We rent therapy equipment to clinics and to patients at home, and repair it in our own workshop.
We need a strap-on hand therapy ball with a wireless motion sensor, which the patient rolls on a table to steer training games.

1. Volume: 800 a year, for at least three years.
2. It trains forearm rotation and wrist bending, for either hand, including hands that cannot grip. On a table it must tilt at least 45° lengthways in both directions and 70° to each side.
3. To suit adult palms, the ball is 120 to 160 mm across. Complete, it weighs under 900 g. At no tilt may its weight turn the wrist with more than 0.05 N m.
4. A patient may lean on the palm rest with 300 N and pull with 100 N at any point where straps are held.
5. A fall from a 0.75 m table may cost a cheap part, but not the sensor or the ball's body.
6. Angles reach the game computer by Bluetooth Low Energy, within 5°. The patient must also get a cue that can be felt.
7. The sensor runs 6.5 hours on a charge from a single 3.7 V lithium cell, the type we are approved to handle, and charges on our Qi pads.
8. Staff take the sensor off and put it on by hand, with at most 40 N. It must not fit the wrong way round.
9. Protection of the electronics: IP22.
10. Our technicians must be able to change straps, strap holders and the rolling surface with ordinary hand tools, destroying nothing.
11. Price aim: €320 complete, with tooling spread over three years.
12. We expect a maker of small medical or sports devices, with machining, sheet metal, plastics and electronics assembly in house, and regular suppliers of castings, rubber, springs, textiles, extrusions and printed parts.

# The design

**What the brief asks of the structure**

The hand does all the moving, so there is no drive motor, bearing or brake. The hard cases are a 300 N lean on the dome, a 100 N strap pull, and a fall with 0.80 kg × 9.81 × 0.75 m = 5.9 J. X runs along the forearm toward the sensor and Z up through the palm.

**Decisions**

1. **A 140 mm ball.** At 160 mm the shells and skin, about 440 g, would grow by (80/70)², or 135 g, and take the 800 g total to 935 g. At 120 mm, with the sensor's seat still 53.5 mm from the centre, the sensor would touch the table at about 41° of tilt. At 140 mm it touches at about 56°.

2. **Weight low, but only just.** The lower shell is 4 mm thick and the dome 3 mm, and the solid rubber skin lies below the seam. I estimate the centre of mass 2.5 mm under the ball's centre: 0.80 × 9.81 × 0.0025 = 0.020 N m at most on the wrist.

3. **A rolling skin that peels off.** A bonded skin would make every worn surface a new shell. This one is NBR, 8 mm thick. Its rim snaps over a 1.5 mm ridge, and four pegs grip in the wells of the shell screws. Peeling it bares those screws, so no shell screw shows in use.

4. **Wire rails for the straps.** Slots in the shell would wear with it and fix the straps' places. Two side rails let the wrist and hand straps slide to suit the hand. Two loops at the finger end, 30° either side of the middle, let one finger strap serve either hand.
   - The rails are 4.5 mm stainless 304 and the loops 4 mm, both drawn to at least 500 MPa yield. With 100 N square to a rail's plane at its middle, each leg carries 50 N × 45 mm = 2,250 N mm, or 250 MPa. At the hand strap, 23° to one side, one leg may take up to 82 N × 39 mm = 3,200 N mm, or 360 MPa. Wire of 4 mm would see 510 MPa there, just over its least yield.
   - A 4.5 mm trough leaves 8.25 mm under each rail for threading. The stopper on the near wrist strap is 12 mm thick, so the opened strap stays on its rail.

5. **Metal inside, plastic outside.** Held only by the dome, in a hole 3.6 mm long, a rail leg with 50 N across it at a 30 mm lever would press the hole's wall with about 170 MPa, far beyond PC-ABS. The legs therefore pass freely through the shell into 11 mm deep sockets in two aluminium anchors on a 6 mm aluminium chassis.
   - A die-cast frame could join all three, but its tool would be spread over only 2,400 balls. The price aim decides for a laser-cut plate and two milled bars.
   - The front anchor backs the sensor's seat and butts on the chassis, whose far end stops against the lower shell's wall. A fall on the sensor thus goes through metal into the shell's rim.

6. **A palm rest without marks.** Moulded posts reaching from dome to chassis would be over 50 mm long. Four bought M3 × 50 spacers leave only short bosses, whose walls stay under 0.6 of the dome's thickness so that no sink shows.

7. **A sensor that clicks on.** Magnets would disturb the compass, and screws need a tool. Two turned studs, 36 mm apart, enter sockets in the sensor's back, where a 0.9 mm wire hairpin closes behind each 5 mm head.
   - The legs spread by 0.36 mm each over the head, then rest on its 30° underside and pull the sensor home. I estimate 17 to 34 N on and off.
   - The seat's rim leaves 0.15 mm round the case, which holds its angle within 0.4°.
   - A 2 mm ledge enters a rebate in the case. A sensor that is turned round stands on the ledge, which is meant to keep the springs from passing the heads.

8. **A closed 56 × 34 × 21 mm sensor.** From the back it stacks charging coil, carrier, cell, board and button. The case is bonded, which closes and seals it without screws or a gasket. The button sits in a silicone seal, 0.3 mm below the face, so that a sleeve does not press it. A 10 mm coin vibrator gives the cue. The radio is a bought Bluetooth Low Energy module, whose aerial end reaches 3 mm past the cell.

9. **Metals near the compass.** Structure, springs and screws are aluminium, brass and austenitic stainless. Cold-worked wire can become slightly magnetic, so each sensor is calibrated with its springs and vibrator in place.

**Making the pieces at 800 a year**

- Shells, seat plate, sensor case, carrier and light key: injection moulded, with draft on the main drawn faces. The shells need slides for the dish, and the lower one also for the skin's groove. The rails' holes are drilled in a jig, since they lie across the mould's draw.
- Skin and button seal: pressed in shut moulds. The skin's mould parts at its upper edge, so no flash lies where it rolls.
- Chassis: laser cut, then drilled and tapped. Anchors: milled from flat bar. Studs: turned from hexagon bar.
- Rails and loops: bent from drawn wire, each round a pin of its own, since the rails are thicker.
- Straps: soft band with loop pile on both faces. Hook tape is cut to length and sewn on.
- Bought: cell, coil, vibrator, radio module, switch, connectors, spacers, inserts, sleeves and stainless screws.

**Leads**

No cable leaves the sensor. The cell has a three-pole plug and the coil a two-pole plug of the same series. The vibrator's is of another series and pitch, so no plug can be swapped.

**Putting it together**

1. Lay the upper shell upside down; set the inserts and screw in the spacers.
2. On the bench, screw the loops and anchors to the chassis, holding each anchor against its stop.
3. Screw the chassis to the spacers, push in the rails and tighten their set screws.
4. Press the sleeves into the lower shell, close the ball with four M4 screws and stretch on the skin.
5. Fit the seat plate and studs.
6. Build and calibrate the sensor, then bond its cover.
7. Thread the straps and click the sensor in.

**Changing worn parts**

Straps unthread by hand. For a rail, peel the skin, remove the lower shell and loosen two set screws. For a loop, the rails and chassis must also come out, because its screws enter from above.

**Check against the brief**

- Volume: the processes suit 800 a year.
- Lengthways tilt, 45°: met. It is about 51° toward the sensor with the ball also rolled 18°, and about 60° toward the fingers.
- Sideways tilt, 70°: met. The skin ends 10 mm below the seam, which gives arccos(10/70) = 82°.
- Either hand: the finger strap moves to the other loop. The hold on weak hands is to be tested.
- Size: met, 140 mm. Mass: met, 800 g.
- Wrist moment: 0.020 N m estimated; to be tested by balancing.
- 300 N lean: to be tested. If the four spacers share it evenly, each carries 75 N, about 4 MPa at its tapped end; the dome between them needs a load test.
- 100 N strap pull: to be tested. By calculation a rail holds it at its middle and at the hand strap, where 82 N × 39 mm on one leg makes 360 MPa, against a yield of at least 500 MPa. A loop pulled at its middle sees 50 N × 21.5 mm, or 320 MPa, in its 1.6 mm flat ends. The straps rely on an assumed hook grip of 8 N/cm².
- Fall: to be tested. I estimate that the path behind the sensor bears 5 kN. Stopping the fall within that takes 2 × 5.9 J / 5,000 N = 2.4 mm of give; whether sensor and shell have it is to be worked out, and if not, a bumper added. A fall on a rail will probably bend it, and it is then replaced.
- Angle within 5°: to be tested. The seat uses 0.4° of it. The motion and compass chip isn't in the model yet; it must be chosen, and its error worked out with the cold-drawn rails beside it.
- 6.5 hours: to be tested. The 0.47 Ah cell allows 72 mA on average.
- Qi charging, cue and Bluetooth: provided; to be tested, above all the radio's range so near the cell and the aluminium.
- Sensor by hand, 40 N: to be tested. Wrong way round: to be tested. Pressed down askew on the ledge, the sensor's springs stop only about 0.25 mm short of catching; if the tolerances can use that up, the ledge must be higher.
- IP22: to be tested.
- Repair: met for straps, skin, rails and loops. The bonded sensor is not settled yet: a tired cell means a new sensor, while EU Regulation 2023/1542 asks for replaceable cells from February 2027. The case must be made to open, with screws and a gasket.
- €320: not costed; that must be done before the tools are ordered. The plate chassis and the bought spacers serve it.
- Another weak spot: the loops' 7 mm corners stretch the wire's outside by 2/7, or 29 %. The wire is ordered with at least 25 % elongation, and the first bends of each coil are inspected for cracks. The rails' 9 mm corners stretch them by 2.25/9, or 25 %; 7 mm corners would stretch them by 32 %. The loops thus exceed the elongation ordered and the rails use all of it: before release, both need wider corners or wire that stretches further.

design.py (build123d, millimetres) builds the pieces and their assembly, and ends with product, the parts list, where each made piece names the folder of its shop programs. Its other words: bodies: what moves as one, the first standing still; joins: how the copies of a body hold; joints: a tree, each at 0 in the pose drawn; holds_by: the pair that keeps a setting, or hand, or load; flexible: thin and springy; stops: copies that meet at the end of a range; rocks: how it rocks; cables: drawn only; order: each copy with the way it comes from, and how far; show: about six seconds of the product at work; stands: false if it is held, hung or bolted down; comes_out: pulls right out; spins: how it spins; flexes: a piece that bends as the hinge; bends: pressed aside as the other moves; in_place: wound, tied or threaded where it sits; carries: the load of its use; yearly: how many are made in a year; spec: the ratings, loads, sizes and flows of such a product; drives: what moves each axis. Part 1 of 2:

FILE: design.py
"""Hand therapy ball: a strapped-on rolling ball with a clip-on wireless motion sensor.

Ball frame: origin at the centre, X along the forearm toward the sensor, Z through the palm rest.
Sensor frame: origin in the middle of its back, X along its length, Z out of its face.
"""
import functools
import math

from build123d import *


YAW, PITCH, ROLL = -50, 13, -18

# ---- Shells: their rims seat on each other in Z = 0
BALL_R = 70
WALL, DOME_WALL = 4, 3  # lower and upper shell: the ball is heaviest below
ROOM_R = BALL_R - WALL
SEAM, SEAM_DEPTH = 0.3, 0.6  # the line of the seam: a step in the upper rim's edge
DRAFT = 1
RIB_DRAFT = 0.6
RIB, STAY_SET = 1.8, 2.5  # a screw well's stay: thickness at its tip, which stands back from the well's
ROOT_R = 0.3
SHUT_OFF = 3  # taper of faces on which the mould's steels close
LIP_IN, LIP_OUT, LIP_H, LIP_PLAY = 66.3, 67.9, 3, 0.2  # lap joint inside the seam
LIP_END = 46  # the lap stops short of the seat

# ---- Rolling skin: a rubber tyre that is stretched on to the lower shell, and the white tongue that it leaves under the seat.
# It is not bonded: lifted at the tongue, it peels off and bares the shell screws.
SKIN = 8
RIDGE_R, RIDGE_Z, RIDGE_LAND = BALL_R - SKIN, -13.5, 0.5  # the skin's rim snaps over a ridge 1.5 high with a 45 degree lead-in
RIDGE_END = 28  # it stops short of the tongue
PEG_TOP, PEG_GRIP, PEG_LEAD = -29, 0.4, 1  # four pegs, tight in the screw wells, clock the skin and hold it beside the tongue
SKIN_TOP = -10
TONGUE_TOP_Y, TONGUE_Y, TONGUE_Z, TONGUE_TIP_Z = 48.5, 39, -30, -36.5
TONGUE_R, TONGUE_ROOT_R = 8, 4

# ---- Dish and sensor seat; a section is (x, length, width, corner radius)
DISH = [(57, 61, 39, 8.5), (63, 100, 72, 19)]
DISH_BLEND = 5
DISH_BACK = 56  # flat inside, so that the core draws straight out
SEAT_L, SEAT_W, SEAT_R = 59, 37, 7.5
SEAT_PLAY = 0.3
SEAT_FLOOR, SEAT_FILLET = 2, 1  # floor's thickness, and the round at the rim's foot
SEAT_FIT = 0.15  # round the sensor: the rim holds its angle within 0.4 degrees
SEAT_H = 5.5
SEAT_X = DISH[0][0] - SEAT_H  # the plate's back
SEAT_HOLE = 5.3
SEAT_RECESS_D, SEAT_RECESS = 14, 0.7  # the back lies flat on the front anchor, and is hollowed round each stud so that the floor springs there
GATE_ROOM_W, GATE_ROOM, GATE_ROOM_H = 4, 0.4, 1.5  # in the rim, for the stub of the sensor base's gate
LEDGE_L, LEDGE_W, LEDGE_H = 44, 1.6, 2
LEDGE_PLAY = 0.25

# ---- Studs; heights count from the seat plate's floor
STUD_PITCH = 36
STUD_HEAD_D, STUD_H = 5, 4.7
STUD_TIP_D, STUD_LAND = 3.3, (3, 3.2)  # a lead-in of 30 degrees down to the head's land
STUD_NECK_D, STUD_CONE = 3.9, 30  # the holding cone under the head, from the axis
STUD_NECK_H = STUD_LAND[0] - (STUD_HEAD_D - STUD_NECK_D) / 2 / math.tan(math.radians(STUD_CONE))
STUD_COLLAR_AF, STUD_COLLAR_H = 6, 1.5  # hexagon for a nut driver: 0.6 N m seats the shoulder on the anchor with 660 N, and gives the relief 155 MPa
STUD_SQUEEZE = 0.05  # the collar then presses the plate's springy floor in by so much, with 50 N
STUD_RELIEF_D, STUD_RELIEF = 3, 1.5
STUD_SHANK = SEAT_FLOOR + 8  # M4
STUD_CHAMFER = 0.4

# ---- Side rails: each lies in a plane through the centre, its legs pointing out at RAIL_RISE
RAIL_D, WIRE_D = 4.5, 4  # wire of the side rails, and of the front loops
WIRE_PLAY, WIRE_CHAMFER = 0.5, 0.3
RAIL_R, RAIL_HALF, RAIL_CORNER = 76, 46.5, 9
RAIL_RISE, RAIL_TILT = 40, 18
RAIL_FOOT = 20  # the legs' ends, from the centre
TROUGH_DEPTH, TROUGH_R, TROUGH_BLEND = 4.5, 18, 6
TROUGH_WALL, TROUGH_BACK_R = 2.5, 48

# ---- Anchors: two cross bars on the chassis, with a socket and a set screw for each rail leg; the front one also backs the seat
FRONT, REAR = 1, -1
ANCHOR_FACE, ANCHOR_T = {FRONT: SEAT_X, REAR: 48.5}, {FRONT: 25, REAR: 13}  # outer face from the centre, thickness along X
ANCHOR_TOP = {FRONT: 17, REAR: 35}
ANCHOR_BOLT = {FRONT: (32.5, 18), REAR: (44, 5)}
HEEL_X, FOOT_T = 39, 8  # the front one butts against the chassis with its heel, and its foot lies on top
STEM_HALF, STEM_R = 9.5, 10  # the rear one stands on a stem
TOE_X, TOE_H = -38, 4  # the stem's toe butts against a notch in the chassis's window, and squares the sockets to the shell's holes
LEG_BORE, LEG_DEPTH, LEG_LEAD = 4.6, 11, 0.3
SET_SCREW, SET_SCREW_AT, ANCHOR_CHEEK = 6, 5, 7.5

# ---- Front loops: they lie in the seam, their ends pressed flat to one side and screwed on the chassis
LOOP_AZIMUTHS = (210, 150)
LOOP_R, LOOP_HALF = 77, 22.5
LOOP_CORNER = 7
LOOP_FOOT, LOOP_BOLT_AT, LOOP_HOLE = 47, 52, 4.3  # the legs' ends and their holes, from the centre
FLAT_L, FLAT_T, FLAT_W, FLAT_RUN = 10, 0.4 * WIRE_D, 1.96 * WIRE_D, 1.2 * WIRE_D
LOOP_Z = (WIRE_D - FLAT_T) / 2  # the wire's axis; the flats lie in Z = 0
LOOP_SEAT_PLAY, LOOP_SIDE_PLAY = 0.15, 0.6

# ---- Chassis: a plate under the seam that carries anchors, loops and both shells. Its tail and four arms lie on the lower shell's
# ledge and stop against its wall, so that a fall on the sensor goes through metal into the rim; that path bears about 5 kN
CHASSIS_T, CHASSIS_TOP = 6, -FLAT_T / 2
CHASSIS_Z = CHASSIS_TOP - CHASSIS_T
CHASSIS_R = ROOM_R - 0.4
CHASSIS_HALF, CHASSIS_BAR, CHASSIS_CORNER = 25, 10, 3
CHASSIS_WINDOW = (-35, 23)  # from and to, along X
TAPER_X, TAPER_HALF = -22, 15  # where the tail begins to narrow, and its half width at the end
ARM_W, ARM_ANGLE = 12, 53.5
TIP_ROOM_D, TIP_ROOM = 5.5, 1  # in the ledge, under the tips of the loops' screws

# ---- Pillars: four hexagon spacers hold the upper shell by short bosses, whose walls stay under 0.6 of the dome's so that it shows no sink
PILLAR_AT, PILLAR_L, PILLAR_AF = 20, 50, 5.5
PILLAR_THREAD, PILLAR_PITCH, PILLAR_CLEAR, PILLAR_STUD, PILLAR_TAP = 3, 0.5, 3.4, 6, 10  # M3, male above and female below
INSERT_KNURL, INSERT_HOLE, INSERT_L = 4.6, 4, 5.7  # brass heat-set insert M3: its knurl melts 0.3 into the hole's wall all round
BOSS_D, BOSS_DRAFT, BOSS_FLOOR = 7.1, 0.5, 0.75 * DOME_WALL
BOSS_Z = CHASSIS_TOP + PILLAR_L

# ---- Shell screws: from below into the chassis's arms, in wells under the skin, through brass sleeves that take their preload
SHELL_BOLT_R = 47
WELL_D, WELL_WALL = 9.6, 2.5
SLEEVE_D, SLEEVE_L, SLEEVE_HEAD = 6.5, 4, (9, 1)
WELL_FLOOR = SLEEVE_L + 0.1  # the sleeve's head nips the floor, then its end seats on the chassis

# ---- Fasteners, stainless so as not to disturb the compass; machine screws and studs have a dry locking patch
THREAD, THREAD_PITCH, TAP_DRILL = 4, 0.7, 3.3  # M4: lower shell, anchors, loops, studs and set screws
TAP_DEPTH, TAP_DRILL_DEPTH = 9.1, 10.2  # blind holes in the anchors
CLEAR, SET_KEY = 4.5, 2  # ISO 273 medium; ISO 4029
CAP_HEADS = {3: (5.5, 2.5), 4: (7, 3)}  # head and key, ISO 4762
DRILL_POINT = 118  # degrees
SCREW_L, LOOP_SCREW_L = 12, 8
BOARD_SCREW_D, BOARD_SCREW_L, BOARD_SCREW_HEAD = 2.2, 6.5, (4.2, 1.8)

# ---- Sensor case
SENSOR_L, SENSOR_W, SENSOR_H, SENSOR_R = 56, 34, 21, 6
SENSOR_CROWN_R, SENSOR_CROWN_HALF = 130, 21  # the face's crown along its length
SENSOR_END_R, SENSOR_EDGE_R = 9.5, 3
SENSOR_X = SEAT_X + SEAT_FLOOR
CASE_WALL = 2
SEAT_RIM = (SEAT_L - SENSOR_L) / 2 - SEAT_FIT
BASE_H, BASE_FLOOR, BASE_CHAMFER = 3.6, 1.8, 1  # the chamfer centres the sensor in the rim before the springs meet the studs
DECK_Z = 5  # top of the base's tongue and spring pockets
INNER_WALL, CASE_PLAY = 1.2, 0.1  # the tongue, and the bond line round it
HOLLOW = CASE_WALL + CASE_PLAY + INNER_WALL  # from the outside to the base's hollow
SOCKET_D, SOCKET_LEAD = 7.5, 0.4

# ---- Catch springs: each leg bears on its stud with 3.8 N. At a friction of 0.1 to 0.3 the four draw the sensor home with 6.5 to 3.3 N,
# and it clicks in and lets go at 17 to 34 N; over the head the wire has 1110 MPa of the 1330 that it springs back from
SPRING_D, SPRING_R, SPRING_BACK, SPRING_TIP = 0.9, 4, 8.8, 5.8  # wire; the loop's radius; its centre and the tips from the stud
SPRING_FREE = 7  # degrees by which the hairpin is bent further than it sits: 0.7 on each leg
SPRING_Z = BASE_FLOOR + SPRING_D / 2
# From the stud's axis to a leg that lies on the holding cone
SPRING_SEAT = STUD_NECK_D / 2 + (SPRING_Z - STUD_NECK_H) * math.tan(math.radians(STUD_CONE)) + SPRING_D / 2 / math.cos(math.radians(STUD_CONE))
SPRING_LEAN = math.degrees(math.asin((SPRING_R - SPRING_SEAT) / SPRING_BACK))
SPRING_BOSS_D, SPRING_BOSS_CORE, SPRING_BOSS_H = 6.8, 4.8, 1.4
SPREADER, SPREADER_T, SPREADER_AT = 1.6, 1.1, 5.6  # a post between the tips keeps the legs open and centred while the sensor is off
POCKET_X, POCKET_Y = 13.2, 7.2  # the walls that shut each socket off from the electronics
KEEPER_L, KEEPER_AT, KEEPER_PLAY = 8.4, 3.8, 0.3

# ---- Carrier, cell, coil and board
CARRIER_T, CARRIER_RIB, CARRIER_PLAY = 1, 1.2, 0.5
CARRIER_TOP = DECK_Z + CARRIER_T
GUIDE_H, GUIDE_PLAY = 1.5, 0.2  # ribs that centre the carrier in the base
POST_X, POST_Y, POST_D, POST_HOLE = 22, 10.5, 4.4, 1.8
FENCE_L = 12
CELL_L, CELL_W, CELL_T, CELL_X = 37, 25, 5.5, 0.9  # a 552535 pouch, with 2 more for its protection circuit
TAPE_T, CELL_PLAY, CELL_SWELL = 0.5, 0.3, 1
CELL_Z = CARRIER_TOP + TAPE_T
COIL_D, COIL_T, COIL_EYE, FERRITE_T = 22, 1, 8, 0.5
BOARD_L, BOARD_W, BOARD_T, BOARD_R, BOARD_HOLE = 50, 28, 1, 3.5, 2.6
BOARD_Z = CELL_Z + CELL_T + CELL_SWELL
BOARD_TOP = BOARD_Z + BOARD_T
VIBRATOR_D, VIBRATOR_H, VIBRATOR_AT = 10, 2.7, (-12.5, -7.5)
VIBRATOR_WALL, VIBRATOR_PIN, ROTOR_PLAY = 0.3, 0.8, 0.2
RADIO_L, RADIO_W, RADIO_H, RADIO_X = 15.5, 10.5, 2.05, 15  # its aerial end reaches past the cell

# ---- Leads of cell and coil, each set with a keyed JST ACH plug that is pressed from above into its socket on the board
LEAD_D, LEAD_BEND = 0.6, 2.5
COIL_SLOT, LEAD_SLOT = [(-18.4, 12), (-18.4, 9.6)], 1.8  # in the carrier; the coil's plug passes it edgeways
NOTCH_X, NOTCH_HALF, NOTCH_R = -23.2, 6.5, 0.8  # the leads of cell and coil come up round the board's end
PORTS = {"Cell": (3, -19.9, -2.2), "Coil": (2, -19.9, 4)}  # poles and place; the leads leave toward -X
PORT_PITCH, PORT_H, PORT_WALL, PORT_FLOOR = 1.2, 1.4, 0.8, 0.25
PORT_ENDS, PORT_SIDES, PORT_PLAY, PORT_BLADE, PORT_GRIP = (-2.3, 2), 1.8, 0.05, (1.2, 0.2, 0.8), 0.06

# ---- The vibrator's AWG 32 leads end in a keyed JST SUR plug, pushed in from the side. It is of another series and pitch
# than the coil's, so that the two cannot be swapped
MOTOR_LEAD_D, MOTOR_PORT_AT, MOTOR_PORT_PITCH = 0.4, (1.7, -10.2), 0.8
MOTOR_SOCKET_ENDS, MOTOR_SOCKET_W, MOTOR_SOCKET_H = (-1.3, 1.4), 3.8, 1.75
MOTOR_PLUG_ENDS, MOTOR_PLUG_W, MOTOR_PLUG_H, MOTOR_PLUG_KEY = (-2.5, 0.8), 2.2, 1.15, 0.4
MOTOR_BLADE = (1.4, 0.2, 0.5)

# ---- Power button with its light
BUTTON_D, BUTTON_PLAY, KEY_D = 9, 0.3, 5.4
KEY_SUNK = 0.3  # so that a sleeve or the forearm does not work it
KEY_FLANGE_D, KEY_FLANGE_T = 8, 1
SEAL_WEB, SEAL_STRETCH = 0.6, 0.3  # the web takes up the stack's tolerance; the hub is stretched over the key
SEAL_RIM_R, SEAL_RIM_W, SEAL_RIM_H, SEAL_LEAD = 8.15, 1.9, 1.7, 0.3
GROOVE_W, GROOVE_WALL, GROOVE_Z = 1.5, 1, 17.6  # two rings in the cover squeeze the seal's rim
SWITCH_L, SWITCH_W, SWITCH_H = 4.2, 2.8, 1.4  # C&K KMR2
PLUNGER_D, PLUNGER_H, KEY_TRAVEL = 1.6, 0.5, 0.25
KEY_Z = BOARD_TOP + SWITCH_H + PLUNGER_H
SEAL_Z = KEY_Z + KEY_FLANGE_T

# ---- Straps: soft bands with loop pile on both faces. A row is (straight run, turn, inside radius, skew of the fold line),
# from the free end to the wire; a run of None reaches to the rail.
STRAP_T, STRAP_W, WIDE_STRAP_W = 2, 25, 38
WRAP_R, WRAP_SET = 2.85, 0.6  # round a rail; the wrap's axis lies inside the rail's arc
HOOK_T, HOOK_L = 1, 50  # sewn-on hook tabs: at 8 N a square cm, each holds 100 N against the 50 N of its leg of the strap
LAP_L = 75
LAYER = STRAP_T + HOOK_T
TAIL_R, TAIL_SPARE = 2.2, 1.5  # where a tail bends on to its strap; how far it reaches past its tab
WRIST_AT, HAND_AT = 2, -23  # degrees along the rail from its middle, toward the sensor
WRIST_H, HAND_H = 68, 29  # room for the hand above the rails
WRIST_NEAR = [(32, -45, 45, 10), (8, -45, 36, 10), (None, 180, WRAP_R, 0)]
WRIST_FAR = [(8, -45, 45 - LAYER, 10), (32.3, -90, 22, -10), (None, 180, WRAP_R, 0)]
HAND_NEAR = [(97, -145, 13, 16), (None, -180, WRAP_R, 0)]
HAND_FAR = [(86, -145, 12, -16), (None, -180, WRAP_R, 0)]
# The finger strap is folded round the closed hand strap, and the hook tab that lines the fold grips both faces of it: 140 N in shear
FINGER_FOLD_R = (LAYER + STRAP_T) / 2 + HOOK_T
FINGER = [(20, 36, 25, 0), (50, -180, FINGER_FOLD_R, 0), (31, 112, 32, -4.4), (37, -180, 3.5, 0)]
FINGER_LEAN, FINGER_SET = 14.9, 1.1
TAIL_SLANT, FINGER_SLANT = 50, 30  # at which a tail leaves its wire
CORE_L, CORE_W, CORE_T, CORE_R = 36, 14, 8, 2  # the stopper's hard core: wrapped and sewn on, it cannot pass the 8.25 under a rail
STOPPER = [(22, -180, CORE_T / 2, 0), (CORE_W - 2 * CORE_R, -120, CORE_T / 2, 0), (1, 0, 0, 0)]
STOPPER_W, STOPPER_LAP, STOPPER_TURN = 38, 7, 163  # it keeps the opened wrist strap on its rail

BASE = (Align.CENTER, Align.CENTER, Align.MIN)
TOP = (Align.CENTER, Align.CENTER, Align.MAX)
FAR = 2 * BALL_R  # clear of everything
SIDES = (-1, 1)
FLIP = Rot(180, 0, 0)


def sin(degrees):
    return math.sin(math.radians(degrees))


def cos(degrees):
    return math.cos(math.radians(degrees))


def tan(degrees):
    return math.tan(math.radians(degrees))


# ---------------------------------------------------------------- places

def leg_way(side):
    return Vector(0, side * cos(RAIL_RISE), sin(RAIL_RISE))


def across_leg(side):
    """Square to a rail's legs, downward."""
    return Vector(0, side * sin(RAIL_RISE), -cos(RAIL_RISE))


def rail_plane(side):
    """X along the rail's span toward the sensor, Y along its legs."""
    span = Vector(cos(RAIL_TILT), 0, 0) + across_leg(side) * sin(RAIL_TILT)
    return Plane((0, 0, 0), x_dir=span, z_dir=span.cross(leg_way(side)))


def leg_place(end, side):
    """The end of a rail's front or rear leg, Z along it."""
    return Plane(rail_plane(side).from_local_coords((end * RAIL_HALF, RAIL_FOOT, 0)), (1, 0, 0), leg_way(side))


def set_screw_place(end, side):
    """Where a set screw enters its anchor, Z outward."""
    return Plane(leg_place(end, side).offset(SET_SCREW_AT).origin + across_leg(side) * ANCHOR_CHEEK, (1, 0, 0), across_leg(side))


def loop_place(azimuth):
    return Pos(0, 0, LOOP_Z) * Rot(0, 0, azimuth - 90)


def anchor_bolts(end):
    x, y = ANCHOR_BOLT[end]
    return [(end * x, side * y) for side in SIDES]


LEGS = [(end, side) for side in SIDES for end in (FRONT, REAR)]
ANCHOR_BOLTS = [*anchor_bolts(FRONT), *anchor_bolts(REAR)]
LOOP_BOLTS = [tuple((loop_place(a) * Pos(side * LOOP_HALF, LOOP_BOLT_AT)).position)[:2] for a in LOOP_AZIMUTHS for side in SIDES]
SHELL_BOLTS = [(end * SHELL_BOLT_R * cos(ARM_ANGLE), side * SHELL_BOLT_R * sin(ARM_ANGLE)) for end, side in LEGS]
PILLARS = [(end * PILLAR_AT, side * PILLAR_AT) for end, side in LEGS]
STUDS = [(side * STUD_PITCH / 2, 0) for side in SIDES]
POSTS = [(a * POST_X, b * POST_Y) for a in SIDES for b in SIDES]


# ---------------------------------------------------------------- bodies that the shells are cut from

def taper(d, z0, z1, draft):
    """A round pin of diameter d at z0 that widens by its draft toward z1."""
    wide = d + 2 * abs(z1 - z0) * tan(draft)
    radii = (d / 2, wide / 2) if z1 > z0 else (wide / 2, d / 2)
    return Solid.make_cone(*radii, abs(z1 - z0), Plane.XY.offset(min(z0, z1)))


def edges_at(part, z):
    return part.edges().filter_by(lambda edge: all(abs((edge @ k).Z - z) < 1e-4 for k in (0, 0.4, 1)))


def roots_at(part, z):
    """The edges at which ribs and bosses stand on the largest face at one height."""
    face = part.faces().filter_by(Plane.XY).filter_by_position(Axis.Z, z - 0.01, z + 0.01).sort_by(SortBy.AREA)[-1]
    return [edge for wire in face.inner_wires() for edge in wire.edges()]


def rib(x0, x1, z0, z1):
    """A rib along X with its tip at z0, thickening toward z1."""
    with BuildPart() as part:
        for z, grow in ((z0, 0), (z1, 2 * abs(z1 - z0) * tan(RIB_DRAFT))):
            with BuildSketch(Plane.XY.offset(z)), Locations(((x0 + x1) / 2, 0)):
                Rectangle(x1 - x0 + grow, RIB + grow)
        loft(ruled=True)
    return part.part


def dish():
    """The hollow of the dish, open toward +X."""
    with BuildPart() as part:
        for x, length, width, radius in [*DISH, (BALL_R + WALL, *DISH[-1][1:])]:
            with BuildSketch(Plane.YZ.offset(x)):
                RectangleRounded(length, width, radius)
        loft(ruled=True)
    return part.part


@functools.cache
def trough(bottom, radius, blend=0):
    """A round-ended groove under a rail, in the rail's plane; its edges blend into the sphere."""
    reach = math.degrees(math.asin(RAIL_HALF / (BALL_R - TROUGH_DEPTH)))
    centre, crest = Vector(bottom + radius, 0), BALL_R + 0.02 - blend
    angle = math.degrees(math.acos((centre.X ** 2 + crest ** 2 - (radius + blend) ** 2) / (2 * centre.X * crest)))
    out = Vector(cos(angle), sin(angle))
    edge = centre + (out * crest - centre) * (radius / (radius + blend))
    with BuildSketch() as half:
        with BuildLine():
            RadiusArc((bottom, 0), edge, radius)
            if blend:
                RadiusArc(edge, out * (crest + blend), -blend)
            Polyline(out * (crest + blend), (BALL_R + 2, (out * (crest + blend)).Y), (BALL_R + 2, 0), (bottom, 0))
        make_face()
    with BuildPart() as part:
        with BuildSketch(Plane.XZ.rotated((0, 0, 90 - reach))):
            add(half.sketch)
            mirror(about=Plane.XZ)
        revolve(axis=Axis.Z, revolution_arc=2 * reach)
        for turn, way in ((90 - reach, 1), (90 + reach, -1)):
            with BuildSketch(Plane((0, 0, 0), (cos(turn), sin(turn), 0), (way * sin(turn), -way * cos(turn), 0))):
                add(half.sketch)
            revolve(axis=Axis((0, 0, 0), (cos(turn), sin(turn), 0)), revolution_arc=180)
    return part.part


def seat_window():
    with BuildPart() as part:
        with BuildSketch(Plane.YZ.offset(SEAT_X)):
            RectangleRounded(SEAT_L + 2 * SEAT_PLAY, SEAT_W + 2 * SEAT_PLAY, SEAT_R + SEAT_PLAY)
        extrude(amount=2 * SEAT_H, taper=-DRAFT)
    return part.part


@functools.cache
def ball_body():
    """The whole outside: sphere, dish, troughs and the seat's window."""
    with BuildPart() as part:
        Sphere(BALL_R, rotation=(0, 0, 180))
        add(dish(), mode=Mode.SUBTRACT)
        fillet(part.faces().filter_by(GeomType.SPHERE)[0].edges().filter_by_position(Axis.X, DISH[0][0], BALL_R), DISH_BLEND)
        for side in SIDES:
            add(rail_plane(side) * trough(BALL_R - TROUGH_DEPTH, TROUGH_R, TROUGH_BLEND), mode=Mode.SUBTRACT)
        add(seat_window(), mode=Mode.SUBTRACT)
    return part.part


def behind_seat(way):
    """The dish's wall; way is 1 in the upper shell, -1 in the lower."""
    with BuildPart() as part:
        with Locations(Plane((DISH_BACK, 0, 0), (0, 1, 0), (cos(RIB_DRAFT), 0, way * sin(RIB_DRAFT)))):
            Box(FAR, FAR, BALL_R, align=BASE)
        add(seat_window())
    return part.part


def loop_notches(way):
    """Notches in a shell's rim for the front loops, open toward the other shell."""
    radius, deep = WIRE_D / 2 + LOOP_SIDE_PLAY, WIRE_D / 2 + LOOP_SEAT_PLAY
    flare = (LIP_H + 1) * tan(SHUT_OFF)
    with BuildPart() as notch:
        with BuildSketch(Plane.XZ):
            with BuildLine():
                ThreePointArc((-radius, 0), (0, way * deep), (radius, 0))
                Polyline((radius, 0), (radius + flare, -way * (LIP_H + 1)), (-radius - flare, -way * (LIP_H + 1)), (-radius, 0))
            make_face()
        extrude(amount=-3 * WALL)
    return [loop_place(a) * Pos(side * LOOP_HALF, ROOM_R - 1.5 * WALL) * notch.part for a in LOOP_AZIMUTHS for side in SIDES]


def lap(inner, outer, top, end):
    """A ring of the lap joint, narrowing upward, that stops at x = end."""
    lean = top * tan(2 * DRAFT)
    with BuildPart() as part:
        with BuildSketch(Plane.XZ):
            Polygon((inner, 0), (outer, 0), (outer - lean, top), (inner + lean, top), align=None)
        revolve(axis=Axis.Z)
        split(bisect_by=Plane((end, 0, 0), z_dir=(cos(10), 0, sin(10))), keep=Keep.BOTTOM)
    return part.part


def lip():
    return lap(LIP_IN, LIP_OUT, LIP_H, LIP_END)


def rebate():
    return lap(ROOM_R - 0.5, LIP_OUT + LIP_PLAY, LIP_H + SEAM, LIP_END + 1)


def seam_step():
    """All that lies outside the step in the upper rim's edge."""
    with BuildPart() as part:
        with Locations((DISH_BACK, 0)):
            Box(2 * FAR, 2 * FAR, SEAM, align=(Align.MAX, Align.CENTER, Align.MIN))
        Cylinder(BALL_R - SEAM_DEPTH, SEAM, align=BASE, mode=Mode.SUBTRACT)
    return part.part


def boss_cores():
    """The bosses' holes: they run on into the dome, so that no lump lies under a boss."""
    with BuildPart() as part:
        with Locations(*PILLARS):
            add(taper(INSERT_HOLE, BOSS_Z, BALL_R, -BOSS_DRAFT))
        Sphere(BALL_R - BOSS_FLOOR, rotation=(0, 0, 180), mode=Mode.INTERSECT)
    return part.part


def stay(x, y, d, z0, z1):
    """The rib that ties a screw well of diameter d to the wall."""
    return Rot(0, 0, math.degrees(math.atan2(y, x))) * rib(math.hypot(x, y) + d / 2 - 1, BALL_R, z0, z1)


@functools.cache
def upper_room():
    """The inside of the upper shell, with its bosses standing in it."""
    with BuildPart() as part:
        Sphere(BALL_R - DOME_WALL, rotation=(0, 0, 180))
        add(behind_seat(1), mode=Mode.SUBTRACT)
        for side in SIDES:
            add(rail_plane(side) * trough(BALL_R - TROUGH_DEPTH - TROUGH_WALL, TROUGH_BACK_R), mode=Mode.SUBTRACT)
        with Locations(*PILLARS):
            add(taper(BOSS_D, BOSS_Z, BALL_R, BOSS_DRAFT), mode=Mode.SUBTRACT)
        add(boss_cores())
    return part.part


@functools.cache
def skin_zone(grow=0):
    """All that the rolling skin may fill: outside the lower shell's sunk face, below the band and the tongue. Grown by the wall, it bounds the inside."""
    with BuildPart() as tongue:
        with BuildSketch(Plane.YZ) as outline:
            with BuildLine():
                Polyline((-TONGUE_Y, TONGUE_Z), (-TONGUE_TOP_Y, SKIN_TOP), (-FAR, SKIN_TOP), (-FAR, FAR), (FAR, FAR), (FAR, SKIN_TOP), (TONGUE_TOP_Y, SKIN_TOP), (TONGUE_Y, TONGUE_Z))
                ThreePointArc((TONGUE_Y, TONGUE_Z), (0, TONGUE_TIP_Z), (-TONGUE_Y, TONGUE_Z))
            make_face()
            fillet([v for v in outline.vertices() if abs(v.X) < BALL_R and v.Y > TONGUE_Z + 1], TONGUE_ROOT_R)
            fillet([v for v in outline.vertices() if v.Y < TONGUE_Z + 1], TONGUE_R)
            if grow:
                offset(amount=-grow)
        extrude(amount=FAR)
    with BuildPart() as part:
        with Locations((0, 0, SKIN_TOP + grow)):
            Box(FAR + 10, FAR + 10, BALL_R, align=TOP)
        add(tongue.part, mode=Mode.SUBTRACT)
        Sphere(BALL_R - SKIN - grow, rotation=(0, 0, 180), mode=Mode.SUBTRACT)
    return part.part


@functools.cache
def lower_room():
    """The inside of the lower shell, with the screw wells standing in it. Their tops and the ledge are the chassis's seat."""
    outside = WELL_D + 2 * WELL_WALL
    with BuildPart() as part:
        Sphere(ROOM_R, rotation=(0, 0, 180))
        add(skin_zone(WALL), mode=Mode.SUBTRACT)
        for x, y in SHELL_BOLTS:
            add([Pos(x, y) * taper(outside, CHASSIS_Z, -BALL_R, RIB_DRAFT), stay(x, y, outside, CHASSIS_Z - STAY_SET, -BALL_R)], mode=Mode.SUBTRACT)
        split(bisect_by=Plane.XY.offset(CHASSIS_Z), keep=Keep.BOTTOM)
        add(taper(2 * ROOM_R, 0, CHASSIS_Z, -DRAFT))
        with Locations(*LOOP_BOLTS):
            add(taper(TIP_ROOM_D, CHASSIS_Z, CHASSIS_Z - TIP_ROOM, -SHUT_OFF))
        add(behind_seat(-1), mode=Mode.SUBTRACT)
    return part.part


def wells():
    """The hollows of the screw wells, with the holes for the sleeves."""
    with BuildPart() as part, Locations(*[(x, y, CHASSIS_Z) for x, y in SHELL_BOLTS]):
        add(taper(WELL_D, -WELL_FLOOR, -BALL_R, RIB_DRAFT))
        Cylinder(SLEEVE_D / 2, WELL_FLOOR, align=TOP)
    return part.part


def pegs():
    """They follow the wells' taper, and root in the middle of the skin."""
    d = WELL_D + 2 * (CHASSIS_Z - WELL_FLOOR - PEG_TOP) * tan(RIB_DRAFT) + PEG_GRIP
    with BuildPart() as part:
        with Locations(*SHELL_BOLTS):
            add(taper(d, PEG_TOP, -BALL_R, RIB_DRAFT))
        chamfer(edges_at(part, PEG_TOP), PEG_LEAD)
        Sphere(BALL_R - SKIN / 2, rotation=(0, 0, 180), mode=Mode.INTERSECT)
    return part.part


def ridge():
    """The ridge for the skin's rim, and the underside of the band above it; both flanks of the groove between them have draft."""
    root, edge, crest = BALL_R - SKIN - WALL / 2, BALL_R - 1, RIDGE_Z - RIDGE_LAND
    with BuildPart() as part:
        with BuildSketch(Plane.XZ):
            Polygon((root, SKIN_TOP), (root, SKIN_TOP - (edge - root) * tan(2 * DRAFT)), (edge, SKIN_TOP), align=None)
            Polygon((root, RIDGE_Z + (RIDGE_R - root) * tan(2 * DRAFT)), (root - 1, crest - (RIDGE_R - root + 1)), (RIDGE_R, crest), (RIDGE_R, RIDGE_Z), align=None)
        revolve(axis=Axis.Z)
        split(bisect_by=Plane.YZ.offset(RIDGE_END), keep=Keep.BOTTOM)
    return part.part


def rail_holes():
    return [leg_place(*leg).offset(LEG_DEPTH) * Solid.make_cylinder((RAIL_D + WIRE_PLAY) / 2, RAIL_R - RAIL_FOOT) for leg in LEGS]


def drilled(d, depth):
    """A blind hole down from the origin, ending in the drill's point."""
    with BuildPart() as part:
        with BuildSketch(Plane.XZ):
            Polygon((0, 0), (0, -depth - d / 2 / tan(DRILL_POINT / 2)), (d / 2, -depth), (d / 2, 0), align=None)
        revolve(axis=Axis.Z)
    return part.part


# ---------------------------------------------------------------- the ball's pieces

@functools.cache
def make_upper_shell():
    with BuildPart() as part:
        add(ball_body())
        split(bisect_by=Plane.XY, keep=Keep.TOP)
        add(upper_room(), mode=Mode.SUBTRACT)
        add([rebate(), seam_step()], mode=Mode.SUBTRACT)
        add(loop_notches(1), mode=Mode.SUBTRACT)
        add(rail_holes(), mode=Mode.SUBTRACT)
    return part.part


@functools.cache
def make_lower_shell():
    with BuildPart() as part:
        add(ball_body())
        split(bisect_by=Plane.XY, keep=Keep.BOTTOM)
        add(skin_zone(), mode=Mode.SUBTRACT)
        add(ridge())
        add(lower_room(), mode=Mode.SUBTRACT)
        add(lip())
        add(loop_notches(-1), mode=Mode.SUBTRACT)
        add(wells(), mode=Mode.SUBTRACT)
    return part.part


def make_rolling_skin():
    with BuildPart() as part:
        Sphere(BALL_R, rotation=(0, 0, 180))
        add(skin_zone(), mode=Mode.INTERSECT)
        add(ridge(), mode=Mode.SUBTRACT)
        add(pegs())
    return part.part


def chassis_outline():
    """Two bars between the front anchor's seat and the tail, and four arms."""
    start, end = CHASSIS_WINDOW
    with BuildSketch() as outline:
        half = [(HEEL_X, CHASSIS_HALF), (TAPER_X, CHASSIS_HALF), (-CHASSIS_R, TAPER_HALF)]
        Polygon(*half, *[(x, -y) for x, y in half[::-1]], align=None)
        for side in SIDES:
            Rectangle(FAR, ARM_W, rotation=side * ARM_ANGLE)
        Circle(CHASSIS_R, mode=Mode.INTERSECT)
        fillet(outline.vertices(), CHASSIS_CORNER)
        with Locations(((start + end) / 2, 0)):
            RectangleRounded(end - start, 2 * (CHASSIS_HALF - CHASSIS_BAR), CHASSIS_BAR, mode=Mode.SUBTRACT)
        with Locations((TOE_X, 0)):
            RectangleRounded(2 * CHASSIS_BAR, 2 * (STEM_HALF + CHASSIS_CORNER), CHASSIS_CORNER, align=(Align.MIN, Align.CENTER), mode=Mode.SUBTRACT)
    return outline.sketch


def make_chassis():
    with BuildPart() as part:
        with BuildSketch(Plane.XY.offset(CHASSIS_Z)):
            add(chassis_outline())
        extrude(amount=CHASSIS_T)
        for places, d in ((SHELL_BOLTS + LOOP_BOLTS, THREAD), (ANCHOR_BOLTS, CLEAR), (PILLARS, PILLAR_CLEAR)):
            with Locations(*places):
                Hole(d / 2)
    return part.part


def ledge(play):
    """The ledge along the seat's lower side, standing on Z = 0; with play, the rebate for it in the sensor's back."""
    with BuildPart() as part:
        with BuildSketch(), Locations((0, -SENSOR_W / 2 - SEAT_FIT)):
            RectangleRounded(LEDGE_L + 2 * play, 2 * (LEDGE_W + play), ROOT_R + play)
        extrude(amount=LEDGE_H + play, taper=DRAFT)
    return part.part


def make_seat_plate():
    with BuildPart() as part:
        with BuildSketch(Plane.XY.offset(SEAT_H)):
            RectangleRounded(SEAT_L, SEAT_W, SEAT_R)
        extrude(amount=-SEAT_H, taper=DRAFT)
        with BuildSketch(Plane.XY.offset(SEAT_H)):
            RectangleRounded(SEAT_L - 2 * SEAT_RIM, SEAT_W - 2 * SEAT_RIM, SEAT_R - SEAT_RIM)
        extrude(amount=SEAT_FLOOR - SEAT_H, taper=DRAFT, mode=Mode.SUBTRACT)
        fillet(edges_at(part, SEAT_FLOOR), SEAT_FILLET)
        with BuildSketch(Plane.XY.offset(SEAT_H)), Locations((SEAT_RIM - SEAT_L / 2, 0)):
            RectangleRounded(2 * GATE_ROOM, GATE_ROOM_W, ROOT_R)
        extrude(amount=-GATE_ROOM_H, taper=DRAFT, mode=Mode.SUBTRACT)
        add(Pos(0, 0, SEAT_FLOOR) * split(ledge(0), Plane.XZ.offset((SEAT_W - SEAT_RIM) / 2), Keep.BOTTOM, mode=Mode.PRIVATE))
        with Locations(*STUDS):
            add(taper(SEAT_RECESS_D, 0, SEAT_RECESS, -45), mode=Mode.SUBTRACT)
            add(taper(SEAT_HOLE, SEAT_FLOOR, 0, RIB_DRAFT), mode=Mode.SUBTRACT)
    return part.part


def anchor_outline(end):
    """An anchor's outline in (y, z). At each side a face stands square to the leg, and a cheek runs along it: to the front anchor's lower edge, or the rear one's stem."""
    top = ANCHOR_TOP[end]
    tip = leg_place(end, 1).offset(LEG_DEPTH).origin + across_leg(1) * ANCHOR_CHEEK
    knee = tip.Z - (tip.Y - STEM_HALF) * tan(RAIL_RISE)
    below = [(tip.Y - (tip.Z + top) / tan(RAIL_RISE), -top)] if end == FRONT else [(STEM_HALF, CHASSIS_TOP - TOE_H), (STEM_HALF, knee)]
    half = [*below, (tip.Y, tip.Z), (tip.Y - (top - tip.Z) * tan(RAIL_RISE), top)]
    with BuildSketch() as outline:
        Polygon(*half, *[(-y, z) for y, z in half[::-1]], align=None)
        if end == REAR:
            fillet(outline.vertices().group_by(Axis.Y)[1], STEM_R)
    return outline.sketch


LEG_DRILL_DEPTH = LEG_DEPTH - (LEG_BORE / 2 - RAIL_D / 2 + WIRE_CHAMFER) / tan(DRILL_POINT / 2)


def blind_thread():
    """A tapped hole down from the origin."""
    with BuildPart() as part:
        add(drilled(TAP_DRILL, TAP_DRILL_DEPTH))
        Cylinder(THREAD / 2, TAP_DEPTH, align=TOP)
    return part.part


def anchor(end):
    with BuildPart() as part:
        with BuildSketch(Plane.YZ.offset(end * ANCHOR_FACE[end])):
            add(anchor_outline(end))
        extrude(amount=-end * ANCHOR_T[end])
        with Locations(*[leg_place(end, side).offset(LEG_DEPTH) for side in SIDES]):
            add(drilled(LEG_BORE, LEG_DRILL_DEPTH), mode=Mode.SUBTRACT)
            CounterSinkHole(LEG_BORE / 2, LEG_BORE / 2 + LEG_LEAD, LEG_DEPTH / 2, 90)
        with Locations(*[set_screw_place(end, side) for side in SIDES]):
            Hole(THREAD / 2, ANCHOR_CHEEK)
    return part.part


def make_front_anchor():
    with BuildPart() as part:
        add(anchor(FRONT))
        for z, align in ((CHASSIS_TOP, Align.MAX), (CHASSIS_TOP + FOOT_T, Align.MIN)):
            with Locations((HEEL_X, 0, z)):
                Box(FAR, FAR, FAR, align=(Align.MAX, Align.CENTER, align), mode=Mode.SUBTRACT)
        with Locations(*anchor_bolts(FRONT)):
            Hole(THREAD / 2)
        with Locations(Plane.YZ.offset(ANCHOR_FACE[FRONT])), Locations(*STUDS):
            add(blind_thread(), mode=Mode.SUBTRACT)
    return part.part


def make_rear_anchor():
    with BuildPart() as part:
        add(anchor(REAR))
        with Locations((TOE_X, 0, CHASSIS_TOP)):
            Box(FAR, FAR, FAR, align=(Align.MAX, Align.CENTER, Align.MAX), mode=Mode.SUBTRACT)
        with Locations(*[Pos(x, y, CHASSIS_TOP) * FLIP for x, y in anchor_bolts(REAR)]):
            add(blind_thread(), mode=Mode.SUBTRACT)
    return part.part


def stud_outline():
    """Radius and height of the turned outline, from the head's face to the thread's end. The shoulder is as wide as the head."""
    head, neck, relief, thread = STUD_HEAD_D / 2, STUD_NECK_D / 2, STUD_RELIEF_D / 2, THREAD / 2
    thread_top = -SEAT_FLOOR - STUD_RELIEF
    return [(STUD_TIP_D / 2, STUD_H), (head, STUD_LAND[1]), (head, STUD_LAND[0]), (neck, STUD_NECK_H), (neck, STUD_COLLAR_H),
            (head, STUD_COLLAR_H), (head, -SEAT_FLOOR), (relief, -SEAT_FLOOR), (relief, thread_top),
            (thread, thread_top), (thread, STUD_CHAMFER - STUD_SHANK), (thread - STUD_CHAMFER, -STUD_SHANK)]


def make_stud():
    outline = stud_outline()
    with BuildPart() as part:
        with BuildSketch(Plane.XZ):
            Polygon((0, outline[-1][1]), *outline[::-1], (0, STUD_H), align=None)
        revolve(axis=Axis.Z)
        with BuildSketch(Plane.XY.offset(-STUD_SQUEEZE)):
            RegularPolygon(STUD_COLLAR_AF / 2, 6, major_radius=False)
        extrude(amount=STUD_COLLAR_H + STUD_SQUEEZE)
    return part.part


def bail(radius, half, corner):
    """Where a bail's leg ends and its corner begins, and the half angle of its arc."""
    angle = math.degrees(math.asin((half - corner) / (radius - corner)))
    return (radius - corner) * cos(angle), angle


def bail_line(radius, half, corner, foot):
    knee, angle = bail(radius, half, corner)
    with BuildLine() as line:
        Line((half, foot), (half, knee))
        CenterArc((half - corner, knee), corner, 0, 90 - angle)
        CenterArc((0, 0), radius, 90 - angle, 2 * angle)
        CenterArc((corner - half, knee), corner, 90 + angle, 90 - angle)
        Line((-half, knee), (-half, foot))
    return line.line


def make_side_rail():
    with BuildPart() as part:
        with BuildSketch(Plane.XZ.offset(-RAIL_FOOT)), Locations((RAIL_HALF, 0)):
            Circle(RAIL_D / 2)
        sweep(path=Wire(bail_line(RAIL_R, RAIL_HALF, RAIL_CORNER, RAIL_FOOT).edges()))
        chamfer(part.edges().filter_by_position(Axis.Y, RAIL_FOOT - 0.1, RAIL_FOOT + 0.1), WIRE_CHAMFER)
    return part.part


def make_front_loop():
    flat_end = LOOP_FOOT + FLAT_L
    round_from = flat_end + FLAT_RUN
    with BuildPart() as part:
        with BuildSketch(Plane.XZ.offset(-round_from)), Locations((LOOP_HALF, 0)):
            Circle(WIRE_D / 2)
        sweep(path=Wire(bail_line(LOOP_R, LOOP_HALF, LOOP_CORNER, round_from).edges()))
        for side in SIDES:
            with BuildSketch(Plane.XZ.offset(-flat_end)) as flat, Locations((side * LOOP_HALF, -LOOP_Z)):
                Rectangle(FLAT_W, FLAT_T)
            with BuildSketch(Plane.XZ.offset(-round_from)), Locations((side * LOOP_HALF, 0)):
                Circle(WIRE_D / 2)
            loft(ruled=True)
            extrude(flat.sketch, amount=FLAT_L)
        with Locations(*[(side * LOOP_HALF, LOOP_BOLT_AT) for side in SIDES]):
            Hole(LOOP_HOLE / 2)
    return part.part


# ---------------------------------------------------------------- straps

def folds(rows, thickness=STRAP_T):
    """Walks along a strap's middle, from the origin along +X. Gives the sections of each straight and fold as (plane, skew), and each fold's axis."""
    at, ahead, up = Vector(0, 0, 0), Vector(1, 0, 0), Vector(0, 0, 1)
    stretches, axes, last = [], [], (Plane.YZ, 0)
    for run, turn, radius, skew in rows:
        at += ahead * run
        line = up.cross(ahead) * cos(skew) + ahead * sin(skew)
        start = (Plane(at, line, line.cross(up)), skew)
        stretches.append([last, start])
        if turn:
            middle = radius + thickness / 2
            arm = up * math.copysign(middle, turn)
            centre, drift = at + arm, line * (middle * math.radians(abs(turn)) * tan(skew))
            axis, steps = Axis((0, 0, 0), -line), 4 + int(abs(turn) // 20)
            sections = [(Plane(centre - arm.rotate(axis, turn * k / steps) + drift * (k / steps), line, line.cross(up).rotate(axis, turn * k / steps)), skew) for k in range(steps + 1)]
            stretches.append(sections)
            axes.append(Axis(centre + drift / 2, line))
            last = sections[-1]
            at, ahead, up = last[0].origin, ahead.rotate(axis, turn), up.rotate(axis, turn)
    return stretches, axes


def strap(rows, width, thickness=STRAP_T):
    with BuildPart() as part:
        for stretch in folds(rows, thickness)[0]:
            for plane, skew in stretch:
                with BuildSketch(plane):
                    Rectangle(width / cos(skew), thickness)
            loft()
    return part.part


def end_of(rows):
    """A frame where a strap's rows end: X along the strap, Z across its thickness."""
    plane = folds([*rows, (1, 0, 0, 0)])[0][-1][-1][0].offset(-1)
    return Plane(plane.origin, plane.z_dir, plane.y_dir)


def hung(rows, side, angle, height, top=0):
    """A strap that comes down from over the hand to a rail: its rows, with the open run that gives the top row that height, and its place."""
    wrap = [row[0] for row in rows].index(None)
    with_run = lambda run: [(run, *row[1:]) if k == wrap else row for k, row in enumerate(rows)]
    over = end_of(rows[:top])
    drop = lambda run: -over.to_local_coords(folds(with_run(run))[1][wrap].position).Z
    rows = with_run((height - drop(0)) / (drop(1) - drop(0)))
    fold = folds(rows)[1][wrap]
    on_strap = Plane(fold.position, over.x_dir, over.x_dir.cross(fold.direction))
    rail = rail_plane(side)
    along = rail.x_dir * cos(angle) - rail.y_dir * sin(angle)
    wire = (rail.x_dir * sin(angle) + rail.y_dir * cos(angle)) * (RAIL_R - WRAP_SET)
    on_rail = Plane(wire, (0, side, 0), along.cross(Vector(0, 1, 0)))
    return rows, on_rail.location * on_strap.location.inverse()


def beside(rows, shift, length, thickness):
    """The rows of a layer that follows a strap for some length, its middle shifted across the strap's thickness."""
    layer = []
    for run, turn, radius, skew in rows:
        if run >= length or not turn:
            return [*layer, (min(run, length), 0, 0, 0)]
        middle = radius + STRAP_T / 2 - shift * math.copysign(1, turn)
        arc = math.radians(abs(turn)) * middle / cos(skew)
        if run + arc + 1 >= length:
            return [*layer, (run, turn * (length - run - 1) / arc, middle - thickness / 2, skew), (1, 0, 0, skew)]
        layer.append((run, turn, middle - thickness / 2, skew))
        length -= run + arc


def doubled(rows, slant, hold=0):
    """A strap that goes on round its wire, runs straight for hold, slants in and comes back along itself.
    Gives its rows, and the rows and place of the hook tab that lies between tail and strap."""
    *standing, (run, half_turn, radius, _) = rows
    side, wrap, bend = math.copysign(1, half_turn), radius + STRAP_T / 2, TAIL_R + STRAP_T / 2
    slope = (2 * wrap - (wrap + bend) * (1 - cos(slant)) - LAYER) / sin(slant)
    eye = [(run, half_turn, radius, 0), (hold, side * slant, radius, 0)] if hold else [(run, half_turn + side * slant, radius, 0)]
    eye.append((slope, -side * slant, TAIL_R, 0))
    runs = [run - hold - (wrap + bend) * sin(slant) - slope * cos(slant), *[row[0] for row in standing[::-1]]]
    back = [(straight, -turn, inside, -skew) for straight, (_, turn, inside, skew) in zip(runs, [*standing[::-1], (0, 0, 0, 0)])]
    tail = beside(back, -side * LAYER, HOOK_L + TAIL_SPARE, STRAP_T)
    return [*standing, *eye, *tail], beside(tail, side * LAYER / 2, HOOK_L, HOOK_T), end_of([*standing, *eye]).offset(side * LAYER / 2).location


WRIST_NEAR_HUNG, WRIST_NEAR_PLACE = hung(WRIST_NEAR, -1, WRIST_AT, WRIST_H + LAYER)
WRIST_FAR_HUNG, WRIST_FAR_PLACE = hung(WRIST_FAR, 1, WRIST_AT, WRIST_H, top=1)
HAND_NEAR_HUNG, HAND_NEAR_PLACE = hung(HAND_NEAR, -1, HAND_AT, HAND_H + LAYER)
HAND_FAR_HUNG, HAND_FAR_PLACE = hung(HAND_FAR, 1, HAND_AT, HAND_H)
FINGER_WRAP = Plane(folds(FINGER)[1][3].position, end_of(FINGER[:3]).x_dir, end_of(FINGER[:3]).z_dir)
FINGER_PLACE = Rot(0, 0, LOOP_AZIMUTHS[0]) * Pos(LOOP_R - FINGER_SET, 0, LOOP_Z) * Rot(0, 90 + FINGER_LEAN, 0) * Rot(180, 0, 0) * FINGER_WRAP.location.inverse()

WRIST_NEAR_ROWS, WRIST_NEAR_TAB, WRIST_NEAR_TAB_AT = doubled(WRIST_NEAR_HUNG, TAIL_SLANT, STOPPER_LAP)
WRIST_FAR_ROWS, WRIST_FAR_TAB, WRIST_FAR_TAB_AT = doubled(WRIST_FAR_HUNG, TAIL_SLANT)
HAND_NEAR_ROWS, HAND_NEAR_TAB, HAND_NEAR_TAB_AT = doubled(HAND_NEAR_HUNG, TAIL_SLANT)
HAND_FAR_ROWS, HAND_FAR_TAB, HAND_FAR_TAB_AT = doubled(HAND_FAR_HUNG, TAIL_SLANT)
FINGER_ROWS, FINGER_TAB, FINGER_TAB_AT = doubled(FINGER, FINGER_SLANT)

# The tabs under the free ends, which close over the hand
UNDER = Pos(0, 0, -LAYER / 2)
WRIST_LAP_TAB = beside(WRIST_NEAR, -LAYER / 2, LAP_L, HOOK_T)
HAND_LAP_TAB = [(LAP_L, 0, 0, 0)]
FINGER_LAP_TAB = [(FINGER[1][0], -180, FINGER_FOLD_R - HOOK_T, 0), (FINGER[2][0], 0, 0, 0)]
FINGER_LAP_TAB_AT = end_of(FINGER[:1]).location * UNDER

STOPPER_PLACE = WRIST_NEAR_PLACE * end_of(WRIST_NEAR_HUNG).location * Pos(STOPPER_LAP, 0, -STRAP_T) * Rot(0, 0, STOPPER_TURN)
CORE_PLACE = STOPPER_PLACE * Pos(STOPPER[0][0] - STOPPER[1][0] / 2, 0, -(STRAP_T + CORE_T) / 2)


def make_near_wrist_strap():
    return strap(WRIST_NEAR_ROWS, STRAP_W)


def make_far_wrist_strap():
    return strap(WRIST_FAR_ROWS, STRAP_W)


def make_near_hand_strap():
    return strap(HAND_NEAR_ROWS, STRAP_W)


def make_far_hand_strap():
    return strap(HAND_FAR_ROWS, STRAP_W)


def make_finger_strap():
    return strap(FINGER_ROWS, WIDE_STRAP_W)


def make_near_wrist_tab():
    return strap(WRIST_NEAR_TAB, STRAP_W, HOOK_T)


def make_far_wrist_tab():
    return strap(WRIST_FAR_TAB, STRAP_W, HOOK_T)


def make_wrist_lap_tab():
    return strap(WRIST_LAP_TAB, STRAP_W, HOOK_T)


def make_near_hand_tab():
    return strap(HAND_NEAR_TAB, STRAP_W, HOOK_T)


def make_far_hand_tab():
    return strap(HAND_FAR_TAB, STRAP_W, HOOK_T)


def make_hand_lap_tab():
    return strap(HAND_LAP_TAB, STRAP_W, HOOK_T)


def make_finger_tab():
    return strap(FINGER_TAB, WIDE_STRAP_W, HOOK_T)


def make_finger_lap_tab():
    return strap(FINGER_LAP_TAB, WIDE_STRAP_W, HOOK_T)


def make_stopper():
    return strap(STOPPER, STOPPER_W)


def make_stopper_core():
    with BuildPart() as part:
        with BuildSketch(Plane.XZ):
            RectangleRounded(CORE_W, CORE_T, CORE_R)
        extrude(amount=CORE_L / 2, both=True)
    return part.part

# ---------------------------------------------------------------- the sensor's pieces

def case_outline(inset):
    """The case's outline at its seam, set in all round."""
    return SENSOR_L - 2 * inset, SENSOR_W - 2 * inset, SENSOR_R - inset


def case_body(inset, bottom):
    """The cover's outside, or its inside with inset: drafted walls under a face that is crowned along its length."""
    crown, end = SENSOR_CROWN_R - inset, SENSOR_END_R - inset
    slope = math.degrees(math.asin(SENSOR_CROWN_HALF / SENSOR_CROWN_R))
    hub = Vector(0, SENSOR_H - SENSOR_CROWN_R)
    knee = hub + Vector(sin(slope), cos(slope)) * (crown - end)
    with BuildPart() as part:
        with BuildSketch(Plane.XY.offset(bottom)):
            RectangleRounded(*case_outline(inset + (bottom - BASE_H) * tan(DRAFT)))
        extrude(amount=SENSOR_H + 1 - bottom, taper=DRAFT)
        with BuildSketch(Plane.XZ):
            with BuildLine():
                CenterArc(hub, crown, 90 - slope, 2 * slope)
                for side in SIDES:
                    CenterArc((side * knee.X, knee.Y), end, 90 - side * slope, -side * (90 - slope))
                Polyline((knee.X + end, knee.Y), (knee.X + end, 0), (-knee.X - end, 0), (-knee.X - end, knee.Y))
            make_face()
        extrude(amount=SENSOR_W, both=True, mode=Mode.INTERSECT)
        top = [f for f in part.faces().filter_by(GeomType.CYLINDER) if f.center().Z > SENSOR_H - SENSOR_END_R]
        fillet([e for f in top for e in f.edges() if e.geom_type != GeomType.LINE or abs(e.center().X) > SENSOR_CROWN_HALF + 1], SENSOR_EDGE_R - inset)
    return part.part


def button_hole():
    return taper(BUTTON_D, SENSOR_H - CASE_WALL - 1, SENSOR_H + 1, DRAFT)


def cover_room():
    """The inside of the cover, with the two rings for the seal standing in it."""
    with BuildPart() as part:
        add(case_body(CASE_WALL, BASE_H - 1))
        with BuildSketch(Plane.XZ), Locations(*[(SEAL_RIM_R + side * (GROOVE_W + GROOVE_WALL) / 2, GROOVE_Z) for side in SIDES]):
            Rectangle(GROOVE_WALL, SENSOR_H - GROOVE_Z, align=(Align.CENTER, Align.MIN))
        revolve(axis=Axis.Z, mode=Mode.SUBTRACT)
    return part.part


def make_sensor_cover():
    with BuildPart() as part:
        add(case_body(0, BASE_H))
        add(cover_room(), mode=Mode.SUBTRACT)
        add(button_hole(), mode=Mode.SUBTRACT)
    return part.part


def make_sensor_base():
    end, edge, _ = (size / 2 for size in case_outline(HOLLOW - INNER_WALL / 2))
    with BuildPart() as part:
        with BuildSketch(Plane.XY.offset(BASE_H)):
            RectangleRounded(*case_outline(0))
        extrude(amount=-BASE_H, taper=DRAFT)
        chamfer(part.edges().group_by(Axis.Z)[0], BASE_CHAMFER)
        with BuildSketch(Plane.XY.offset(BASE_H)):
            RectangleRounded(*case_outline(CASE_WALL + CASE_PLAY))
        extrude(amount=DECK_Z - BASE_H, taper=DRAFT)
        with BuildSketch(Plane.XY.offset(BASE_FLOOR)):
            RectangleRounded(*case_outline(HOLLOW))
        extrude(amount=DECK_Z, taper=-DRAFT, mode=Mode.SUBTRACT)
        for size in ((INNER_WALL, POCKET_Y + INNER_WALL + edge), (end - POCKET_X + INNER_WALL, INNER_WALL)):
            with BuildSketch(Plane.XY.offset(BASE_FLOOR)), Locations((POCKET_X - INNER_WALL, POCKET_Y + INNER_WALL)):
                Rectangle(*size, align=(Align.MIN, Align.MAX))
            mirror(extrude(amount=DECK_Z - BASE_FLOOR, taper=RIB_DRAFT), Plane.YZ)
        with Locations(*[(x, -SPRING_BACK) for x, _ in STUDS]):
            add(taper(SPRING_BOSS_D, BASE_FLOOR, BASE_FLOOR + SPRING_BOSS_H, -DRAFT))
            add(taper(SPRING_BOSS_CORE, BASE_FLOOR, BASE_FLOOR + SPRING_BOSS_H, DRAFT), mode=Mode.SUBTRACT)
        with Locations(*[(x, SPREADER_AT, BASE_FLOOR) for x, _ in STUDS]):
            Box(SPREADER, SPREADER_T, SPREADER_T, align=BASE)
        fillet(edges_at(part, BASE_FLOOR), ROOT_R)
        with Locations(Plane.XY.rotated((180, 0, 0))), Locations(*STUDS):
            CounterSinkHole(SOCKET_D / 2, SOCKET_D / 2 + SOCKET_LEAD, BASE_FLOOR, 90)
        add(ledge(LEDGE_PLAY), mode=Mode.SUBTRACT)
    return part.part


def spring_leg():
    """Where the right leg leaves the loop, and its tip."""
    out, along = Vector(cos(SPRING_LEAN), sin(SPRING_LEAN)), Vector(-sin(SPRING_LEAN), cos(SPRING_LEAN))
    return Vector(0, -SPRING_BACK) + out * SPRING_R, out * SPRING_SEAT + along * SPRING_TIP


def make_catch_spring():
    """A hairpin about its stud, in the plane of its wire."""
    root, tip = spring_leg()
    with BuildLine() as line:
        Line(tip, root)
        CenterArc((0, -SPRING_BACK), SPRING_R, SPRING_LEAN, -180 - 2 * SPRING_LEAN)
        Line((-root.X, root.Y), (-tip.X, tip.Y))
    with BuildPart() as part:
        with BuildSketch(Plane(tip, z_dir=root - tip)):
            Circle(SPRING_D / 2)
        sweep(path=Wire(line.edges()))
    return part.part


def make_carrier():
    with BuildPart() as part:
        with BuildSketch(Plane.XY.offset(DECK_Z)):
            RectangleRounded(*case_outline(CASE_WALL + CARRIER_PLAY))
        extrude(amount=CARRIER_T, taper=DRAFT)
        with BuildSketch(Plane.XY.offset(DECK_Z)), Locations(*STUDS), Locations((0, KEEPER_AT), (0, -KEEPER_AT)):
            Rectangle(KEEPER_L, CARRIER_RIB)
        extrude(amount=BASE_FLOOR + SPRING_D + KEEPER_PLAY - DECK_Z, taper=DRAFT)
        with BuildSketch(Plane.XY.offset(CARRIER_TOP)), Locations(*[(0, side * (CELL_W / 2 + CELL_PLAY + CARRIER_RIB / 2)) for side in SIDES]):
            Rectangle(FENCE_L, CARRIER_RIB)
        extrude(amount=BOARD_Z - CARRIER_TOP, taper=RIB_DRAFT)
        with Locations(*POSTS):
            add(taper(POST_D, BOARD_Z, CARRIER_TOP, RIB_DRAFT))
        fillet(roots_at(part, DECK_Z) + roots_at(part, CARRIER_TOP), ROOT_R)
        with BuildSketch(Plane.XY.offset(DECK_Z)), Locations(*[(0, side * (SENSOR_W / 2 - HOLLOW - GUIDE_PLAY - CARRIER_RIB / 2)) for side in SIDES]):
            Rectangle(2 * (POCKET_X - INNER_WALL - GUIDE_PLAY), CARRIER_RIB)
        extrude(amount=-GUIDE_H, taper=2 * DRAFT)
        with Locations(*POSTS):
            add(taper(POST_HOLE, BOARD_Z, CARRIER_TOP, -RIB_DRAFT), mode=Mode.SUBTRACT)
        with BuildSketch(Plane.XY.offset(DECK_Z)):
            SlotArc(Edge.make_line(*COIL_SLOT), LEAD_SLOT)
        extrude(amount=CARRIER_T, mode=Mode.SUBTRACT)
    return part.part


def make_cell_tape():
    with BuildPart() as part:
        with BuildSketch():
            RectangleRounded(CELL_L - 5, CELL_W - 5, 2)
        extrude(amount=TAPE_T)
    return part.part


def make_board():
    with BuildPart() as part:
        with BuildSketch() as outline:
            RectangleRounded(BOARD_L, BOARD_W, BOARD_R)
            with Locations((NOTCH_X, 0)):
                Rectangle(BOARD_L, 2 * NOTCH_HALF, align=(Align.MAX, Align.CENTER), mode=Mode.SUBTRACT)
            fillet(outline.vertices().filter_by_position(Axis.Y, -NOTCH_HALF - 0.1, NOTCH_HALF + 0.1), NOTCH_R)
            with Locations(*POSTS):
                Circle(BOARD_HOLE / 2, mode=Mode.SUBTRACT)
        extrude(amount=BOARD_T)
    return part.part


def make_button_seal():
    """A hub that grips the key, a web that lets it move, and a rim that seals in the cover's groove."""
    bore, hub, top = KEY_D / 2 - SEAL_STRETCH, BUTTON_D / 2 - BUTTON_PLAY, SENSOR_H - KEY_SUNK - SEAL_Z
    inner, outer = SEAL_RIM_R - SEAL_RIM_W / 2, SEAL_RIM_R + SEAL_RIM_W / 2
    with BuildPart() as part:
        with BuildSketch(Plane.XZ):
            Polygon((bore, 0), (outer, 0), (outer, SEAL_RIM_H), (inner, SEAL_RIM_H), (inner, SEAL_WEB), (hub, SEAL_WEB), (hub, top), (bore, top), align=None)
        revolve(axis=Axis.Z)
        chamfer(edges_at(part, SEAL_RIM_H), SEAL_LEAD)
    return part.part


def make_light_key():
    """The power button: its flange lies on the switch, and it carries the lamps' light out."""
    with BuildPart() as part:
        add(taper(KEY_FLANGE_D, KEY_FLANGE_T, 0, DRAFT))
        add(taper(KEY_D, KEY_FLANGE_T, SENSOR_H - KEY_SUNK - KEY_Z, -RIB_DRAFT))
        fillet(part.edges().sort_by(Axis.Z)[-1], 0.4)
    return part.part
